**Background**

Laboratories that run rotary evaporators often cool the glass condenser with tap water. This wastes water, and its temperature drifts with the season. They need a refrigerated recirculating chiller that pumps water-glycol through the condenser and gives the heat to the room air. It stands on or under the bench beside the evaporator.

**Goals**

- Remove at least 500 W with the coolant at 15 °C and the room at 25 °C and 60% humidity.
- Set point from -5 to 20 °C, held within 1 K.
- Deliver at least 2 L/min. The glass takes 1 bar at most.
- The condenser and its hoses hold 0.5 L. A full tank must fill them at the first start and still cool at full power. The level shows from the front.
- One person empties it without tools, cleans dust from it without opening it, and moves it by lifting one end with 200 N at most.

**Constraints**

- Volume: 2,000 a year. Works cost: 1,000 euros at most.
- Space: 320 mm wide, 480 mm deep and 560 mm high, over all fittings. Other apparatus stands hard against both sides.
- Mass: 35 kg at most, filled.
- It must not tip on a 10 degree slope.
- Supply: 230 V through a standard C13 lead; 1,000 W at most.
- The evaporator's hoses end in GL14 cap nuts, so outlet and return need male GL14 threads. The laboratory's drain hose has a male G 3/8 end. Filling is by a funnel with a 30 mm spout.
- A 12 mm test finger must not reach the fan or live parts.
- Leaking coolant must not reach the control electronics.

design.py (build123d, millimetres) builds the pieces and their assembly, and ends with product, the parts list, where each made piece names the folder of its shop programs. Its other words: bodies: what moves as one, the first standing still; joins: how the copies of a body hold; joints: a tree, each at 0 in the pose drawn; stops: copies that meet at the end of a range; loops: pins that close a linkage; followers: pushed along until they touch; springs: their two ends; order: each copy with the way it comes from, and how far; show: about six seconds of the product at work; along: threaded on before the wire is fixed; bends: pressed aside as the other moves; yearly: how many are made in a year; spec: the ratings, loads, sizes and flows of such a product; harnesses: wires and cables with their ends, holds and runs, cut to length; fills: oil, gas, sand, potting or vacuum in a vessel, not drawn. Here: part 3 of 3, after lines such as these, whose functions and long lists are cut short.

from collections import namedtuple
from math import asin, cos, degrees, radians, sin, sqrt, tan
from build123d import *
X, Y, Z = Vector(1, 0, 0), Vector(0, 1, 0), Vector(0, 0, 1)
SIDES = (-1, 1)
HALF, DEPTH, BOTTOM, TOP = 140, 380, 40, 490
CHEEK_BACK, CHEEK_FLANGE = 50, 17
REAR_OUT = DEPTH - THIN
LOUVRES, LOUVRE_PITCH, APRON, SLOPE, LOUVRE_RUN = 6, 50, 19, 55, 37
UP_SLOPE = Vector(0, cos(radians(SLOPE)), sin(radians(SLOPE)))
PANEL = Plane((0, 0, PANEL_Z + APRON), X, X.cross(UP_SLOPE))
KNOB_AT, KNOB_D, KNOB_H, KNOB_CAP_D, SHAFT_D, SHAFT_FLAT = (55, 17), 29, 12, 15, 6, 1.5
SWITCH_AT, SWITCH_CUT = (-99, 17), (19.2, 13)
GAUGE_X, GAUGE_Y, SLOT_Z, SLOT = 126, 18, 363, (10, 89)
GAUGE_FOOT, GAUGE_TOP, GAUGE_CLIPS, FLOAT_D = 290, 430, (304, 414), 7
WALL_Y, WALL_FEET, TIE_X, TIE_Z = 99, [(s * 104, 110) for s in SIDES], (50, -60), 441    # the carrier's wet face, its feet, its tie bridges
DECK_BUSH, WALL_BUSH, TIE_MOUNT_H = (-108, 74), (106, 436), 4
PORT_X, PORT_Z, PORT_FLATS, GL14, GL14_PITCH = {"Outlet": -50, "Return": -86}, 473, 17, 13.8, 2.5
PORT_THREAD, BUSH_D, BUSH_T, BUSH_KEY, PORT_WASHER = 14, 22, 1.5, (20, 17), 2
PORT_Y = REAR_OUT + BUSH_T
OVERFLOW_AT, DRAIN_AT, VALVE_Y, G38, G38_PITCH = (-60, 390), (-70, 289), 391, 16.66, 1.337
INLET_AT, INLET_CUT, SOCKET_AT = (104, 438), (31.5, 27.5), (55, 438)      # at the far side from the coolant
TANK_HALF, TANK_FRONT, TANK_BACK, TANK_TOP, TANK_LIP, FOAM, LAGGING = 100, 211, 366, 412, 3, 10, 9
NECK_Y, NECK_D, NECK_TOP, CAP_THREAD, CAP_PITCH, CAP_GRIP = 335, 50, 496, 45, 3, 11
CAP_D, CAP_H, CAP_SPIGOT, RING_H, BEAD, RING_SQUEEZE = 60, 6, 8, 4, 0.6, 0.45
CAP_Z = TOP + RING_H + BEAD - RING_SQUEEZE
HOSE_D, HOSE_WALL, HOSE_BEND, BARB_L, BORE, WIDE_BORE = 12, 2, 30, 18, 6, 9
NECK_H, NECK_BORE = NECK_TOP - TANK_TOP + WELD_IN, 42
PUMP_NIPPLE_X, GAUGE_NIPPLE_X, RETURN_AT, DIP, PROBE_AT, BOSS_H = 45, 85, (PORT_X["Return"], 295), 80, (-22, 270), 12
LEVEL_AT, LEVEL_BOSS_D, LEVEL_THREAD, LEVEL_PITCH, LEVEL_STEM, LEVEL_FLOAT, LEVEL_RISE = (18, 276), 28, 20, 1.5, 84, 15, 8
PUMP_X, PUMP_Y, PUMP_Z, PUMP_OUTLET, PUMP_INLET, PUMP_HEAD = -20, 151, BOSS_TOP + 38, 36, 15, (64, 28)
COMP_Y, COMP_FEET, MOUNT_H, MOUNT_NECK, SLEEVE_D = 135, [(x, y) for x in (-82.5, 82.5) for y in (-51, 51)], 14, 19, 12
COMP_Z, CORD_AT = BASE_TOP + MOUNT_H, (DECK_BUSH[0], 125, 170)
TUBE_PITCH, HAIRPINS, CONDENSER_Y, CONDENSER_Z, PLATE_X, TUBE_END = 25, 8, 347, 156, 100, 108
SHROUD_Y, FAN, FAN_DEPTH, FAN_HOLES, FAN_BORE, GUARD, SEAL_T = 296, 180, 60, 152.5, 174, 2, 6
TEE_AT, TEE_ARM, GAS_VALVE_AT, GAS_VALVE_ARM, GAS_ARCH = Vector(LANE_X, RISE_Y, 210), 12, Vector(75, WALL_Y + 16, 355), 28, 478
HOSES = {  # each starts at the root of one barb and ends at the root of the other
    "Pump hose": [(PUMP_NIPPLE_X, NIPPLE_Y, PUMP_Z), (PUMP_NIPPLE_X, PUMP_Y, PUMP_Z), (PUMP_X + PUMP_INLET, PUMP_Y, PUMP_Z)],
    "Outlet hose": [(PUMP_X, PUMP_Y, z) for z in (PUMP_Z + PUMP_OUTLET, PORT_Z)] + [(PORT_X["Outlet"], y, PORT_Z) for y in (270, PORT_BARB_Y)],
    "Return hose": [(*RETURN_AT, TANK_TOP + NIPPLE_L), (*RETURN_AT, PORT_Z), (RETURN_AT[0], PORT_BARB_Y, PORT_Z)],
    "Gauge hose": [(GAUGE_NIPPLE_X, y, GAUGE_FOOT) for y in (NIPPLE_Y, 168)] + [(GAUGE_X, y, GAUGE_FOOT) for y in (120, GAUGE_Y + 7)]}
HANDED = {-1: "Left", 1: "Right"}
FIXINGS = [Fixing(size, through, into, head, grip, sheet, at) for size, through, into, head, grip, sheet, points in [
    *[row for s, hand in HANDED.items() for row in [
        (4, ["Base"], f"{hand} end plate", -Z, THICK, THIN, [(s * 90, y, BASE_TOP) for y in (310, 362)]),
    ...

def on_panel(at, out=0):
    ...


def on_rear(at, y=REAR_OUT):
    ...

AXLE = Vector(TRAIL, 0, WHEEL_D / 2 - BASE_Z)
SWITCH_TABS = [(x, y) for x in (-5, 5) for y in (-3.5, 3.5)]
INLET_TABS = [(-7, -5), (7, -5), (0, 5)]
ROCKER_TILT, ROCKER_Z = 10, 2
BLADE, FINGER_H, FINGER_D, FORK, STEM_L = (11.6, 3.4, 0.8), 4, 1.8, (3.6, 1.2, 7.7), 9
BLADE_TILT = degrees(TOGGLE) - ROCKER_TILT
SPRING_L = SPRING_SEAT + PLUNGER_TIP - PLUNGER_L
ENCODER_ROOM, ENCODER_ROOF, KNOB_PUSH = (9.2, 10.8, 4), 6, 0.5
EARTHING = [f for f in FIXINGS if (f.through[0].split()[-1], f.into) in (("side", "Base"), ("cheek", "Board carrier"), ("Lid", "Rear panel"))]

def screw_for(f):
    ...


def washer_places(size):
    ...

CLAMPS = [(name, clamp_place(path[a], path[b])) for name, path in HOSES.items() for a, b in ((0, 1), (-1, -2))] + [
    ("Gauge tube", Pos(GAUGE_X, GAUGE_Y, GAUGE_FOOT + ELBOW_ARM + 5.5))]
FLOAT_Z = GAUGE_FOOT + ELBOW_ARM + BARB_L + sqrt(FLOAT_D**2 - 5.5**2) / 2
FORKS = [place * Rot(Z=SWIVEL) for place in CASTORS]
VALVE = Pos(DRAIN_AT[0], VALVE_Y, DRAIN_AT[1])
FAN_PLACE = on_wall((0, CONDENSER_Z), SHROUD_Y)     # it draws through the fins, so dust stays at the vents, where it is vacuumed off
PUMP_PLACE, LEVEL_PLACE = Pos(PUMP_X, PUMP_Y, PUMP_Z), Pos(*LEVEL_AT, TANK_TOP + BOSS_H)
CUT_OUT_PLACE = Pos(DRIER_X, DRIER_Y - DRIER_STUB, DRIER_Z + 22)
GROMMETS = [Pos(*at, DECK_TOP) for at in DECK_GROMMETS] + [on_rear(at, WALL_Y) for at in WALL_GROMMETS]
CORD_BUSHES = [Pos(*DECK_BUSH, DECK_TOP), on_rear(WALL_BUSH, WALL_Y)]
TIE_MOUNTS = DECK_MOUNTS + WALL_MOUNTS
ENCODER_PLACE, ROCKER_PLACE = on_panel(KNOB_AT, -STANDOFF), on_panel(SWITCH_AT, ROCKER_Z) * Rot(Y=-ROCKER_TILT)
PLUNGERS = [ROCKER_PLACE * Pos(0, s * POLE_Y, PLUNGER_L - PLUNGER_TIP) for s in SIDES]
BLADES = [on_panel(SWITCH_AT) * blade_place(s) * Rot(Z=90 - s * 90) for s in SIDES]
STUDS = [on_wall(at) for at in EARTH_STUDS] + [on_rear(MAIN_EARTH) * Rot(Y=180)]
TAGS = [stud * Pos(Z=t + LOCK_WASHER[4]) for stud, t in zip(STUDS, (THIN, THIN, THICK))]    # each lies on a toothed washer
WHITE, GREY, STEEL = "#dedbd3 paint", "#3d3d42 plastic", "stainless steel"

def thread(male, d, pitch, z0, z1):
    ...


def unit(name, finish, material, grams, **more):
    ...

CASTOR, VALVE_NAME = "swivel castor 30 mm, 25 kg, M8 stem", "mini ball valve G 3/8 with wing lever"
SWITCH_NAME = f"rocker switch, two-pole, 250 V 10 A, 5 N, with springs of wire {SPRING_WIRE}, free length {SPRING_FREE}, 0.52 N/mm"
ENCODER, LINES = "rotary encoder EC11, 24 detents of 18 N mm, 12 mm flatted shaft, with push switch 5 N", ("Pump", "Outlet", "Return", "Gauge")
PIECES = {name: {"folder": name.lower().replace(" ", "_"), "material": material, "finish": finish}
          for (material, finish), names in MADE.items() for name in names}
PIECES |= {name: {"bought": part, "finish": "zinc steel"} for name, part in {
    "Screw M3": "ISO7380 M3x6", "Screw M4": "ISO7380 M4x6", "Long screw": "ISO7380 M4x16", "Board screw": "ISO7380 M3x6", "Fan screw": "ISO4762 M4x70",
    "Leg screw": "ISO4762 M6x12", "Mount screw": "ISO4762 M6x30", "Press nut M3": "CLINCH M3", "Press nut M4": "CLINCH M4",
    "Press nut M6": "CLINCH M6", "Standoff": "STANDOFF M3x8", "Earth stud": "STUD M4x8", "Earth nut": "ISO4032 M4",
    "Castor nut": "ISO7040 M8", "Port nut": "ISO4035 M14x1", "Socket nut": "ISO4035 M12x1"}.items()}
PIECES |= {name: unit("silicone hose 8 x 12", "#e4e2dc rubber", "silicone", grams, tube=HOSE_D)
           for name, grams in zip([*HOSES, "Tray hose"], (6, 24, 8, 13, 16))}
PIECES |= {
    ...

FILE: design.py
    "Drain lever": unit(VALVE_NAME, "#b3161c plastic", "stainless steel 316", 15),
    "Probe": unit("temperature probe NTC 10k, M8, 4 x 122, with lead", STEEL, "stainless steel 316", 18, threads=[thread(True, 8, 1.25, 0, -9)]),
    "Castor stem": unit(CASTOR, "zinc steel", "steel", 20, threads=[thread(True, 8, 1.25, 0, 14)]),
    "Castor fork": unit(CASTOR, "zinc steel", "steel", 30), "Castor wheel": unit(CASTOR, "black plastic", "PA6", 12),
    "Mains switch": unit(SWITCH_NAME, "black plastic", "PA6", 6), "Rocker": unit(SWITCH_NAME, "#12a35a plastic", "PC", 1),
    "Plunger": unit(SWITCH_NAME, "white plastic", "PBT-GF30 V0", 0.03), "Contact blade": unit(SWITCH_NAME, "brass", "brass C260", 0.3),
    "Plunger spring": unit(SWITCH_NAME, "steel", "spring steel", 0.03),
    "Mains inlet": unit("IEC C14 inlet with fuse T6.3 A, snap-in", "black plastic", "PA6", 18),
    "Data socket": unit("round data socket, 3-pin, M12 x 1", "chrome", "brass", 9, threads=[thread(True, 12, 1, 0, -14)]),
    "Encoder": unit(ENCODER, "zinc steel", "zinc", 4), "Encoder shaft": unit(ENCODER, "aluminium", "aluminium", 1),
    **{name: unit(ENCODER, STEEL, "stainless spring steel 301", grams, flexible=True) for name, grams in (("Snap dome", 0.06), ("Detent leaf", 0.03))},
    "Display": unit("backlit LCD module 98 x 27, I2C, 5 V 0.2 W", "#15151c plastic", "glass", 22),
    "Inlet boot": unit("insulating boot for a fused C14 inlet", "black rubber", "rubber EPDM", 12),
    "Cord bush": unit("strain-relief grommet 20 x 6", "black rubber", "rubber EPDM", 2),
    "Tie mount": unit("self-adhesive cable tie mount 19 x 19", "white plastic", "PA6", 1),
    "Grommet": unit("cable grommet 20 x 8", "black rubber", "rubber EPDM", 2)}
for name, threads in {"Filler neck": [thread(False, CAP_THREAD, CAP_PITCH, NECK_H, NECK_H - CAP_GRIP - 2)],
                      "Fill cap": [thread(True, CAP_THREAD, CAP_PITCH, -CAP_SPIGOT, 1.9)],
                      "Drain nipple": [thread(True, G38, G38_PITCH, 16, 7)],
                      "Port": [thread(True, GL14, GL14_PITCH, 18, 7), thread(True, PORT_THREAD, 1, -13.7, -5)]}.items():
    PIECES[name]["threads"] = threads


def each(name, count, first=1):
    return [f"{name}-{i}" for i in range(first, first + count)]


def screws(through, into=None):
    """The screws that pass this piece first."""
    names = [screw_for(f) for f in FIXINGS]
    return [f"{names[i]}-{names[:i + 1].count(names[i])}" for i, f in enumerate(FIXINGS) if f.through[0] == through and into in (None, f.into)]


NUTS = {f"Press nut M{f.size}-{[g.size for g in FIXINGS[:i + 1]].count(f.size)}": f for i, f in enumerate(FIXINGS)}
WASHERS = {f"Toothed washer M{f.size}-{[g.size for g in EARTHING[:i + 1]].count(f.size)}": f for i, f in enumerate(EARTHING)}
STUD_WASHERS = each("Toothed washer M4", len(STUDS), len(washer_places(4)) + 1)
CLAMPS_ON = {name: [f"Hose clamp-{i + 1}" for i, (hose, _) in enumerate(CLAMPS) if hose == name] for name, _ in CLAMPS}
LOUVRE_COPIES, HAIRPIN_COPIES, BEND_COPIES = each("Louvre", LOUVRES), each("Hairpin", HAIRPINS), each("Return bend", HAIRPINS - 1)
ON_DECK, ON_WALL = [*each("Grommet", 2), "Cord bush-1"], [*each("Grommet", 3, 3), "Cord bush-2"]
MOUNT_COPIES = each("Tie mount", len(TIE_MOUNTS))
ENCODER_COPIES = ["Encoder-1", "Encoder shaft-1", "Snap dome-1", *each("Detent leaf", 2)]
SWITCH_COPIES = ["Mains switch-1", "Rocker-1", *each("Plunger", 2), *each("Plunger spring", 2), *each("Contact blade", 2)]
DETENT_PAIRS = [[leaf, "Encoder shaft-1"] for leaf in each("Detent leaf", 2)]
POLE_PAIRS = [[f"Plunger-{i}", f"Contact blade-{i}"] for i in (1, 2)]
OUT = PANEL.z_dir


def joined(kind, one, *others):
    return [[other, one, kind] for other in others]


JOINS = [
    *[[nut, f"{f.into}-1", "press"] for nut, f in NUTS.items()],
    *joined("press", "Control panel-1", *each("Standoff", 4)),
    *joined("press", "Board carrier-1", *each("Standoff", 6, 5), *each("Earth stud", 2)), ["Earth stud-3", "Rear panel-1", "press"],
    *[join for hand in HANDED.values() for join in joined("weld", f"{hand} cheek-1", *LOUVRE_COPIES, "Control panel-1")],    # TIG, from behind
    *joined("weld", "Tank hood-1", "Tank trough-1", "Filler neck-1", "Hose nipple-3", "Probe boss-1", "Level boss-1", "Evaporator-1"),    # TIG
    *joined("weld", "Tank trough-1", *each("Hose nipple", 2), "Tank pad-1", "Overflow-1", "Drain nipple-1"),
    *joined("weld", "Tank pad-1", "Overflow-1", "Drain nipple-1"), ["Dip tube-1", "Hose nipple-3", "weld"],
    ["Overflow elbow-1", "Overflow-1", "weld"],
    *joined("glue", "Tank trough-1", "Floor foam-1", "Front foam-1", "Rear foam-1"),
    *joined("glue", "Tank hood-1", "Top foam-1", *each("End foam", 2)),
    *joined("press", "Fin pack-1", *HAIRPIN_COPIES),    # a maker threads them in loose and expands them into fins and end plates
    # the refrigerant joints are torch-brazed with silver, behind a heat shield near foam and fan
    *[join for i, bend in enumerate(BEND_COPIES) for join in joined("solder", bend, *HAIRPIN_COPIES[i:i + 2])],
    *joined("solder", "Compressor-1", "Discharge pipe-1", "Suction loop-1"), ["Condenser pipe-1", HAIRPIN_COPIES[-1], "solder"],
    *joined("solder", "Tee-1", "Discharge pipe-1", "Condenser pipe-1", "Gas riser-1"),
    *joined("solder", "Gas valve-1", "Gas riser-1", "Gas pipe-1"),
    *joined("solder", "Liquid pipe-1", HAIRPIN_COPIES[0], "Drier-1"),
    *joined("solder", "Drier-1", "Pressure switch-1", "Capillary-1"),
    *joined("solder", "Reducer-1", "Capillary-1", "Gas pipe-1", "Evaporator-1"),
    *joined("solder", "Suction pipe-1", "Evaporator-1", "Accumulator-1"), ["Suction loop-1", "Accumulator-1", "solder"],
    ["Drier clip-1", "Drier-1", "clamp"],
    *[join for hose, clamps in CLAMPS_ON.items() for join in joined("crimp", f"{hose}-1", *clamps)],
    *joined("press", "Pump hose-1", "Hose nipple-1", "Pump-1"), *joined("press", "Outlet hose-1", "Pump-1", "Port-1"),
    *joined("press", "Return hose-1", "Hose nipple-3", "Port-2"), *joined("press", "Gauge hose-1", "Hose nipple-2", "Gauge elbow-1"),
    *joined("press", "Gauge tube-1", "Gauge elbow-1", "Breather-1", "Gauge bracket-1"),
    *[[f"Boot-{i}", f"Leg-{i}", "press"] for i in (1, 2)],
    ["Neck ring-1", "Filler neck-1", "press"], *[[f"{line} sleeve-1", f"{line} hose-1", "press"] for line in LINES],
    ["Neck sleeve-1", "Filler neck-1", "press"], *joined("press", "Drip tray-1", "Tray hose-1", "Collar plug-1"),

    ["Pipe sleeve-1", "Suction pipe-1", "glue"], ["Loop sleeve-1", "Suction loop-1", "glue"], ["Duct seal-1", "Rear panel-1", "glue"],
    ["Pump wrap-1", "Pump-1", "press"], ["Feed wrap-1", "Reducer-1", "glue"], ["Accumulator wrap-1", "Accumulator-1", "glue"],
    ["Drain valve-1", "Drain nipple-1", "glue"],    # pipe sealant, which also keeps the lever upright
    *joined("glue", "Overlay-1", "Control panel-1", "Window-1"),
    ["Knob-1", "Encoder shaft-1", "press"], ["Knob cap-1", "Knob-1", "glue"],
    *joined("solder", "Display board-1", "Encoder-1", "Display-1"),
    ["Mains switch-1", "Control panel-1", "snap"], ["Mains inlet-1", "Rear panel-1", "snap"],
    ["Inlet boot-1", "Mains inlet-1", "press"], *joined("snap", "Deck-1", *ON_DECK), *joined("snap", "Board carrier-1", *ON_WALL),
    *joined("glue", "Deck-1", *MOUNT_COPIES[:4]), *joined("glue", "Board carrier-1", *MOUNT_COPIES[4:])]


def put(names, way=None, travel=30):
    """A step of the assembly; way is where it comes from, or a list of moves from its place outward."""
    step = {"put": [names] if isinstance(names, str) else names}
    return step if way is None else step | ({"path": way} if isinstance(way, list) else {"from": way, "travel": travel})


def group(name, *steps):
    return {"group": name, "steps": list(steps)}


def nuts_into(name):
    ways = {tuple(f.head) for f in NUTS.values() if f.into == name}
    return [put([nut for nut, f in NUTS.items() if f.into == name and tuple(f.head) == way], -Vector(way), 6) for way in sorted(ways)]


def with_nuts(name, *more):
    return group(name, put(f"{name}-1"), *nuts_into(name), *more)


def with_clamps(hose):
    """A hose with its clamps; a sleeve is pushed back while they are crimped."""
    clamps = [put(f"Hose clamp-{i + 1}", -Plane(place).z_dir, 10) for i, (name, place) in enumerate(CLAMPS) if name == hose]
    sleeve = [put(f"{line} sleeve-1") | {"along": f"{hose}-1"} for line in LINES if hose == f"{line} hose"]
    return group(hose, put(f"{hose}-1"), *sleeve, *clamps)


def screw_on(through, into=None):
    f = next(f for f in FIXINGS if f.through[0] == through and into in (None, f.into))
    return put(screws(through, into), f.head, f.grip + 10)


def washers_on(through):
    names = [name for name, f in WASHERS.items() if f.through[0] == through]
    return put(names, WASHERS[names[0]].head, 6)


WOUND = {"in_place": "wound"}
ORDER = [
    put("Base-1"), *nuts_into("Base"),
    put(each("Leg", 2), -Z), put(each("Wide washer", 2, 5), -Z, 45), screw_on("Leg") | {"travel": 50}, put(each("Boot", 2), -Z, 40),
    *[put([f"Castor {part}-{i}" for part in ("stem", "fork", "wheel")], -Z) for i in (1, 2)], put(each("Castor nut", 2), Z),
    # condenser
    with_nuts("Left end plate"), with_nuts("Right end plate"), with_nuts("Shroud"),
    group("condenser", put("Fin pack-1"), put("@Left end plate", -X), put("@Right end plate", X), put(HAIRPIN_COPIES, -X, 250),
          put(BEND_COPIES, X), put("@Shroud", -Y), screw_on("Shroud", "Left end plate"), screw_on("Shroud", "Right end plate")),
    put("@condenser", Z), screw_on("Base", "Left end plate"), screw_on("Base", "Right end plate"),
    put(["Fan-1", "Fan rotor-1"], -Y), put("Fan guard-1", -Y), screw_on("Fan guard"),
    # compressor and its pipes
    group("compressor", put("Compressor-1"), put(each("Mount", 4), -Z), put(each("Sleeve", 4), -Z)), put("@compressor", Z, 240),
    *[put(f"Wide washer-{i}", [Z * 8, X * (80 if x > 0 else -80)]) for i, (x, _) in enumerate(COMP_FEET, 1)], screw_on("Compressor"),
    group("discharge", put("Tee-1"), put("Discharge pipe-1", -Y), put("Condenser pipe-1", Y)), put("@discharge", X, 50),
    group("drier", put("Drier-1"), put("Liquid pipe-1", Y), put("Pressure switch-1", Z), put("Drier clip-1", -Y, 50)),
    put("@drier", [X * 10, Z * 15, X * 60]), screw_on("Drier clip"),
    put("Suction loop-1", [Y * 10, -X * 50]),
    # tank and pump, in their tray on the deck
    group("return", put("Hose nipple-3"), put("Dip tube-1", -Z)),
    group("trough", put("Tank trough-1"), put("Tank pad-1", Y), put(["Overflow-1", "Drain nipple-1"], Y), put("Overflow elbow-1", Z, 40),
          put(each("Hose nipple", 2), -Y)),
    *[with_clamps(hose) for hose in CLAMPS_ON],
    group("pump", put("Pump-1"), put("Pump wrap-1") | WOUND),
    group("tank", put("Tank hood-1"), put("@return", Z, 100), put(["Probe boss-1", "Level boss-1"], Z), put("Evaporator-1", -Z, 190),
          put("@trough", -Z, 160), put("Filler neck-1", Z), put("Floor foam-1", -Z), put("Front foam-1", -Y, 45), put("Rear foam-1", Y, 45),
          put("@Pump hose", -Y), put("@pump", -X)),
    with_nuts("Deck", put(ON_DECK, Z), put(MOUNT_COPIES[:4], -Z), put("Drip tray-1", Z), put("@tank", Z), screw_on("Tank hood", "Deck"), screw_on("Pump")),
    put("@Deck", Z, 100), screw_on("Tank hood", "Left end plate"), screw_on("Tank hood", "Right end plate"),
    # once these are brazed, the circuit is evacuated and charged through the process tube, which is drawn shut
    put("Reducer-1", Z), put("Capillary-1", [-Y * 13, Z * 400]),
    group("bypass", put("Gas valve-1"), put("Gas riser-1", X), put("Gas pipe-1", -X)), put("@bypass", [Z * 75, -Y * 40, Z * 200]),
    group("suction", put("Accumulator-1"), put("Suction pipe-1", Z)), put("@suction", Z, 150),
    put("Collar plug-1", [Z * 8, -X * 25, -Y * 120]), put("Tray hose-1", -Z, 240),
    # lagging
    put("End foam-1", [Z * 6, -X * 50]), put("End foam-2", [Z * 6, X * 50]), put("Top foam-1", Z, 100), put("Neck sleeve-1", Z, 80),
    put(["Accumulator wrap-1", "Feed wrap-1"]) | WOUND, put(["Pipe sleeve-1", "Loop sleeve-1"]) | {"in_place": "opened"},
    put("Probe-1", Z, 130), put(["Level switch-1", "Level float-1"], Z, 100),
    # hoses, rear panel, board carrier
    put("@Gauge hose", -Y), put("@Outlet hose", Z), put("@Return hose", Z),
    with_nuts("Rear panel", put([*each("Port bush", 2), "Mains inlet-1", "Data socket-1", "Earth stud-3"], Y, 45), put(each("Port", 2), Y, 45),
              put([*each("Port washer", 2), "Socket nut-1", STUD_WASHERS[2], "Duct seal-1"], -Y, 45), put([*each("Port nut", 2), "Earth nut-3"], -Y, 45)),
    put("@Rear panel", Y, 60), screw_on("Rear panel"),
    with_nuts("Board carrier", put(each("Standoff", 6, 5) + each("Earth stud", 2) + ON_WALL, Y), put(MOUNT_COPIES[4:9], -Y), put(MOUNT_COPIES[9:], -Z, 40),
              put("Power board-1", -Y), put(each("Board screw", 6, 5) + STUD_WASHERS[:2], -Y), put(each("Earth nut", 2), -Y)),
    put("@Board carrier", [Z * 8, -Y * 100]), *[put(screw, [Z * 45, X * s * 60]) for s, screw in zip(SIDES, screws("Board carrier"))],
    screw_on("Gas valve"), put(["Drain valve-1", "Drain lever-1"], Y), put("Inlet boot-1", -Y),
    # front, with the level gauge; it is coated once its louvres are welded in, and plugged in as it goes on
    with_nuts("Left cheek"), with_nuts("Right cheek"),
    with_nuts("Gauge bracket", put("@Gauge tube", -Z, 140), put("Gauge elbow-1", -Z), put("Float-1", Z, 130), put("Breather-1", Z)),
    group("display", put("Display board-1"), put(ENCODER_COPIES, OUT), put("Display-1", OUT)),
    group("front", put("Control panel-1"), put(each("Standoff", 4), OUT), put("@Left cheek", -X), put(LOUVRE_COPIES, [X * 2, -Y * 40]),
          put("@Right cheek", X), put("Window-1", OUT), put("Overlay-1", OUT), put("@display", [-OUT * 13, Y * 60]), put(each("Board screw", 4), -OUT, 10),
          put("Knob-1", OUT), put("Knob cap-1", OUT), put(SWITCH_COPIES, OUT),
          put("@Gauge bracket", -Y, 60), screw_on("Right cheek", "Gauge bracket")),
    put("@front", -Y, 80),
    *[step for hand in HANDED.values() for step in (screw_on("Base", f"{hand} cheek"), screw_on(f"{hand} cheek", "Deck"),
                                                    washers_on(f"{hand} cheek"), screw_on(f"{hand} cheek", "Board carrier"))],
    # covers
    *[step for s, hand in HANDED.items() for step in (
        put(f"{hand} side-1", X * s, 70), washers_on(f"{hand} side"),
        *[screw_on(f"{hand} side", into) for into in ("Base", "Rear panel", "Board carrier")])],
    with_nuts("Lid"), put("@Lid", Z, 50), washers_on("Lid"), screw_on("Lid"), screw_on("Control panel"), put("Neck ring-1", Z), put("Fill cap-1", Z)]

FLOAT_RISE = GAUGE_TOP - 10 - sqrt(FLOAT_D**2 - 2**2) / 2 - FLOAT_Z


def plug(board, ref, **more):
    return {"board": f"{board} board-1", "ref": ref, **more}


def end(on, by, at, out, **more):
    return {"on": on, "by": by, "at": at, "out": out, **more}


def tabs(on, place, spots, depth, names):
    pins = {name: (place * Pos(*spot, -depth)).position for name, spot in zip(names, spots)}
    return end(on, "spade 4.8", (place * Pos(0, 0, -depth)).position, -Plane(place).z_dir, pins=pins)


def earth(i, out=-Z):
    return end(f"Earth stud-{i + 1}", "ring M4", TAGS[i].position, out, row=Plane(TAGS[i]).z_dir)


def taped(x, y, height=2):
    return {"by": "tape", "on": "Top foam-1", "at": (x, y, TANK_TOP + FOAM + height), "along": Y}


def tied(i):
    return {"tie": "Board carrier-1", "at": (TIE_X[i], CHEEK_BACK + 4.5, TIE_Z), "along": X}


def mounted(i, along, height=1.7):
    return {"tie": MOUNT_COPIES[i], "at": (TIE_MOUNTS[i] * Pos(Z=TIE_MOUNT_H + height)).position, "along": along}


def gripped(by, place, **more):
    return {"by": by, "at": place.position, "along": Plane(place).z_dir, **more}


def through(i, *heights, aside=0):
    return [(GROMMETS[i] * Pos(aside, 0, h)).position for h in heights]


def harness(name, ends, runs, wires, holds={}):
    return {"name": name, "after": "Drain valve-1", "ends": ends, "holds": holds, "runs": runs, "wires": wires}


LINK = ["+5V", "GND", "COMP", "FAN", "PUMP", "GAS", "TACHO", "RUNS"]
LIVE, NEUTRAL, EARTH = (f"0.75 mm2 {colour} 600 V" for colour in ("brown", "blue", "green-yellow"))
THREADED = {"fitted_in_place": True}      # the housing goes on once the crimped leads are through their grommet
HARNESSES = [
    harness("Mains",
            {"inlet": tabs("Mains inlet-1", on_rear(INLET_AT), INLET_TABS, 24, ["L", "N", "PE"]), "main": earth(2, X), "earth": earth(0, Z),
             "board": plug("Power", "J1"), "switch": tabs("Mains switch-1", on_panel(SWITCH_AT), SWITCH_TABS, 13, "1234")},
            [["inlet", 30, "boot"],
             {"via": ["boot", 105, "top", 125, "wall", 85, "right", 115, "left", 150, (-104, 58, 400), (-102, 52, 352), "switch"], "cover": "sleeve"},
             ["boot", 140, (92, 292, 458), (92, 355, 470), "main"], ["left", 105, (-115, 75, 438), "earth"], ["left", 70, (-88, 56, 422), "board"]],
            [["L", "inlet.L", "switch.1", LIVE, 3.7], ["N", "inlet.N", "switch.2", NEUTRAL, 3.7], ["PE", "inlet.PE", "main.1", EARTH],
             ["PE", "inlet.PE", "earth.1", EARTH],
             ["L_ON", "switch.3", "board.1", LIVE, 3.7], ["N_ON", "switch.4", "board.2", NEUTRAL, 3.7]],
            {"boot": gripped("Inlet boot-1", on_rear(INLET_AT) * Pos(Z=-65), after="Inlet boot-1"), "top": taped(102, 215, 4.5),
             "wall": gripped("Cord bush-2", CORD_BUSHES[1]), "right": tied(0), "left": tied(1)}),
    harness("Compressor",
            {"board": plug("Power", "J2", **THREADED), "earth": earth(1), "motor": end("Compressor-1", "lead", CORD_AT, Z, pitch=2.5, row=X)},
            [{"via": ["motor", 125, "deck", 56, "tie"], "cover": "sleeve"}, ["tie", 90, (-100, 62, 362), "board"], ["tie", 44, "earth"]],
            [["L_COMP", "board.1", "motor.1", LIVE, 3.5], ["N_ON", "board.4", "motor.2", NEUTRAL, 3.5], ["PE", "earth.1", "motor.3", EARTH]],
            {"deck": gripped("Cord bush-1", CORD_BUSHES[0]), "tie": mounted(7, Z, 3.3)}),
    harness("Pressure switch",
            {"board": plug("Power", "J6", **THREADED), "switch": end("Pressure switch-1", "lead", CUT_OUT_PLACE.position + Z * 56, Z, pitch=3, row=X)},
            [{"via": ["switch", 140, "rear", 90, "front", 125, *through(1, -10, 10), "right", 90, "left", 115, (-68, 60, 345), "board"], "cover": "sleeve"}],
            [["L_RUN", "board.1", "switch.1", LIVE, 3.5], ["L_COMP", "board.5", "switch.2", LIVE, 3.5]],
            {"rear": mounted(2, Y, 3), "front": mounted(3, Y, 3), "right": mounted(4, X, 3), "left": mounted(5, X, 3)}),
    harness("Fan", {"board": plug("Power", "J3", **THREADED), "fan": end("Fan-1", "lead", (62, SHROUD_Y - FAN_DEPTH, CONDENSER_Z + 80), -Y, pitch=2, row=X)},
            [["fan", 55, "rear", 90, "front", 115, *through(0, -10, 10), "tie", 65, (88, 68, 338), "board"]],
            [["+24V", "board.1", "fan.1", "AWG24 red", 0.42], ["FAN_LOW", "board.2", "fan.2", "AWG24 black", 0.42]],
            {"rear": mounted(0, Y), "front": mounted(1, Y), "tie": mounted(8, Z)}),
    harness("Pump", {"board": plug("Power", "J4", **THREADED), "pump": end("Pump-1", "lead", (PUMP_X - 55, PUMP_Y, PUMP_Z + 27), Z, pitch=2, row=X)},
            [["pump", 145, (-68, 128, 350), *through(2, 10, -10), "tie", 105, (58, 68, 338), "board"]],
            [["+24V", "board.1", "pump.1", "AWG24 red", 0.6], ["PULSE", "board.2", "pump.2", "AWG24 yellow"],
             ["PUMP_LOW", "board.3", "pump.3", "AWG24 black", 0.6]], {"tie": mounted(6, X)}),
    harness("Gas valve", {"board": plug("Power", "J7", **THREADED), "coil": end("Gas valve-1", "lead", GAS_VALVE_AT + (0, 14, 36), Y, pitch=2, row=X)},
            [["coil", 125, (60, 138, 420), *through(4, 10, -8, aside=-1.8), "tie", 75, (90, 62, 425), "board"]],
            [["+24V", "board.1", "coil.1", "AWG24 red", 0.3], ["GAS_LOW", "board.4", "coil.2", "AWG24 black", 0.3]], {"tie": mounted(12, Y)}),
    harness("Link", {"power": plug("Power", "J5"), "display": plug("Display", "J1")}, [["power", 130, (100, 62, 365), (78, 52, 350), "display"]],
            [[net, f"power.{pin}", f"display.{pin}", f"AWG26 {colour}", 0.1] for pin, (net, colour) in
             enumerate(zip(LINK, ("red", "black", "yellow", "white", "grey", "orange", "violet", "green")), 1)]),
    harness("Probe", {"display": plug("Display", "J2", **THREADED), "probe": end("Probe-1", "lead", (*PROBE_AT, TANK_TOP + BOSS_H + 6), Z, pitch=2, row=X)},
            [["probe", 80, (-15, 252, 446), "top", 150, *through(3, 10, -8, aside=1.8), "tie", 150, (-4, 54, 400), (0, 48, 356), "display"]],
            [["TEMP", "display.1", "probe.1", "AWG26 white"], ["GND", "display.2", "probe.2", "AWG26 black"]],
            {"top": taped(-8, 212), "tie": mounted(9, Y)}),
    harness("Level", {"display": plug("Display", "J3", **THREADED), "switch": end("Level switch-1", "lead", LEVEL_PLACE.position + Z * 6, Z, pitch=2, row=X)},
            [["switch", 85, (8, 258, 446), "top", 150, *through(3, 10, -8, aside=-1.8), "tie", 150, (16, 54, 400), (15, 48, 356), "display"]],
            [["LEVEL", "display.1", "switch.1", "AWG26 yellow"], ["GND", "display.3", "switch.2", "AWG26 black"]],
            {"top": taped(6, 212), "tie": mounted(10, Y)}),
    harness("Data", {"display": plug("Display", "J4", **THREADED),
                     "socket": end("Data socket-1", "solder", (SOCKET_AT[0], REAR_OUT - 14, SOCKET_AT[1]), -Y, pitch=3, row=X)},
            [{"via": ["socket", 70, "rear", 95, "front", 150, *through(4, 10, -8, aside=1.8), "tie", 150, (45, 54, 400), (35, 48, 356), "display"], "cover": "twisted"}],
            [["BUS_A", "display.1", "socket.1", "AWG26 green"], ["BUS_B", "display.2", "socket.2", "AWG26 white"], ["GND", "display.3", "socket.3", "AWG26 black"]],
            {"rear": taped(48, 300), "front": taped(38, 212), "tie": mounted(11, Y)})]


def act(name, moved, travel, grip, at, by, curve, source="worked"):
    return {"act": name, "joint": moved, "from": 0, "to": travel, "grip": grip, "at": at, "hold": "Base-1", "by": by, "curve": curve, "source": source}


CAP_TURN, KNOB_TOP = 360 * CAP_GRIP / CAP_PITCH, on_panel(KNOB_AT, KNOB_H).position
ACTS = [
    act("screw cap", "cap", CAP_TURN, "Fill cap-1", (CAP_D / 2, NECK_Y, CAP_Z + CAP_H / 2), [["Fill cap-1", "Neck ring-1"]],
        [[0, 950], [27, 450], [54, 30], [CAP_TURN, 20]]),
    {"act": "fitting nut", "mate": "GL14 cap", "grip": "Port-1", "at": (PORT_X["Outlet"], PORT_Y + 12, PORT_Z), "hold": "Base-1",
     "by": ["the seal in the nut"], "curve": [[0, 20], [630, 40], [720, 550]], "source": "usual"},
    act("switch on", "rocker", 2 * ROCKER_TILT, "Rocker-1", on_panel((SWITCH_AT[0] + 6, SWITCH_AT[1]), 6.5).position,
        [*each("Plunger spring", 2), *POLE_PAIRS], [[0, 5], [5, 2.8], [13, 0], [19.5, -3], [20, 3]]),
    act("knob detent", "knob.turn", 30, "Knob-1", on_panel((KNOB_AT[0] + KNOB_D / 2, KNOB_AT[1]), 8).position, DETENT_PAIRS,
        [[0, 4], [3, 18], [12, -9], [15, 4], [18, 18], [27, -9], [30, 4]]),
    act("key press", "knob.slide", KNOB_PUSH, "Knob cap-1", KNOB_TOP, ["Snap dome-1", "snap-through of the bought dome"],
        [[0, 0.6], [0.15, 5.2], [0.25, 4.6], [0.4, 2.7], [KNOB_PUSH, 5]]),
    act("open the drain", "drain", 90, "Drain lever-1", VALVE.position + Vector(-20, 0, 22), ["seats of the bought valve"],
        [[0, 20], [10, 12], [85, 12], [90, 25]], "usual")]

SPEC = {
    "size": [2 * HALF, None, CAP_Z + CAP_H], "grams": 30000, "volts": 230, "watts": 850, "ip": 20, "bar": 0.6, "range_c": [-10, 25],
    "mates": [["Port-1", "GL14 neck"], ["Drain valve-1", "G3/8"]], "meets": ["water", "ethanol"], "acts": ACTS,
    "wetted": [f"{name}-1" for name in ("Tank trough", "Tank hood", "Filler neck", "Evaporator", "Probe", "Port", "Hose nipple", "Dip tube", "Overflow",
                                        "Overflow elbow", "Level switch", "Level float",
                                        *HOSES, "Pump", "Gauge elbow", "Gauge tube", "Float", "Drain nipple", "Drain valve", "Drain lever")],
    "loads": [{"in": "Evaporator-1", "bar": 10}, {"in": "Hairpin-1", "bar": 24}, {"in": "Outlet hose-1", "bar": 0.6}],
    "flows": [{"of": "water", "bar": 0.6, "in": (PORT_X["Return"], PORT_Y + 16, PORT_Z), "out": (PORT_X["Outlet"], PORT_Y + 16, PORT_Z), "bore": BORE},
              {"of": "water", "bar": 0.02, "in": (DRAIN_AT[0], TANK_BACK, DRAIN_AT[1]), "out": (DRAIN_AT[0], VALVE_Y + 20, DRAIN_AT[1]),
               "open": {"drain": 90}, "shut": {"drain": 0}, "bore": 7}]}


def joint(name, kind, at, axis, on="frame", **more):
    return {"name": name, "type": kind, "on": on, "moves": name, "at": at, "axis": axis, **more}


product = {
    "name": "Recirculating chiller",
    "yearly": 2000,
    "pieces": PIECES,
    "bodies": {"frame": ["Base-1"], "cap": ["Fill cap-1"], "knob": ["Knob-1", "Knob cap-1", "Encoder shaft-1"], "rocker": ["Rocker-1"],
               "drain": ["Drain lever-1"], "fan": ["Fan rotor-1"], "float": ["Float-1"], "level": ["Level float-1"],
               **{f"{body} {i}": [f"{part}-{i}"] for body, part in (("plunger", "Plunger"), ("blade", "Contact blade")) for i in (1, 2)},
               **{f"{body} {i}": [f"Castor {part}-{i}"] for body, part in (("swivel", "fork"), ("wheel", "wheel")) for i in (1, 2)}},
    "joins": JOINS,
    "joints": [
        joint("cap", "screw", (0, NECK_Y, CAP_Z), Z, pitch=CAP_PITCH, range=[0, CAP_TURN], comes_out=True),
        joint("knob", "turn-slide", on_panel(KNOB_AT).position, -OUT, range=[0, KNOB_PUSH], holds_by=DETENT_PAIRS[0]),
        joint("rocker", "hinge", ROCKER_PLACE.position, UP_SLOPE, range=[0, 2 * ROCKER_TILT], holds_by=["Rocker-1", "Mains switch-1"]),
        *[joint(f"plunger {i}", "slide", place.position, Plane(place).z_dir, "rocker", range=[0, 1]) for i, place in enumerate(PLUNGERS, 1)],
        *[joint(f"blade {i}", "hinge", place.position, -UP_SLOPE, range=[0, 2 * BLADE_TILT]) for i, place in enumerate(BLADES, 1)],
        joint("drain", "hinge", VALVE.position, -Z, range=[0, 90], holds_by=["Drain lever-1", "Drain valve-1"]),
        joint("fan", "hinge", FAN_PLACE.position, Y),
        joint("float", "slide", (GAUGE_X, GAUGE_Y, FLOAT_Z), Z, range=[0, FLOAT_RISE], holds_by="load"),
        joint("level", "slide", LEVEL_PLACE.position, Z, range=[0, LEVEL_RISE], holds_by="load"),
        *[joint(f"swivel {i}", "hinge", fork.position, Z) for i, fork in enumerate(FORKS, 1)],
        *[joint(f"wheel {i}", "hinge", (fork * Pos(AXLE)).position, Plane(fork).y_dir, f"swivel {i}") for i, fork in enumerate(FORKS, 1)]],
    "stops": [{"joint": "float", "at": 0, "between": ["Float-1", "Gauge elbow-1"]},
              {"joint": "float", "at": FLOAT_RISE, "between": ["Float-1", "Breather-1"]},
              *[{"joint": "rocker", "at": at, "between": ["Contact blade-1", "Mains switch-1"]} for at in (0, 2 * ROCKER_TILT)]],
    "loops": [{"between": ["rocker", f"blade {i}"], "type": "slot", "at": (place * Pos(Z=FINGER_H)).position, "axis": UP_SLOPE,
               "along": Plane(ROCKER_PLACE).z_dir} for i, place in enumerate(BLADES, 1)],
    "followers": [{"joint": f"plunger {i}", "between": pair, "toward": -1} for i, pair in enumerate(POLE_PAIRS, 1)],
    "springs": [{"copy": f"Plunger spring-{i}", "from": [f"plunger {i}", place.position], "to": ["rocker", (place * Pos(Z=SPRING_L)).position]}
                for i, place in enumerate(PLUNGERS, 1)],
    "bends": DETENT_PAIRS,
    "fills": [{"in": "Tank trough-1", "of": "water", "litres": 3}],
    "harnesses": HARNESSES,
    "spec": SPEC,
    "order": ORDER,
    "show": [{"move": {"cap": 720}, "seconds": 1}, {"move": {"float": 72, "level": LEVEL_RISE}, "seconds": 1}, {"move": {"cap": 0}, "seconds": 1},
             {"move": {"rocker": 2 * ROCKER_TILT}, "seconds": 0.4}, {"light": True, "seconds": 0.4},
             {"move": {"knob.turn": 180, "fan": 1440}, "seconds": 2.5, "steady": True}],
}
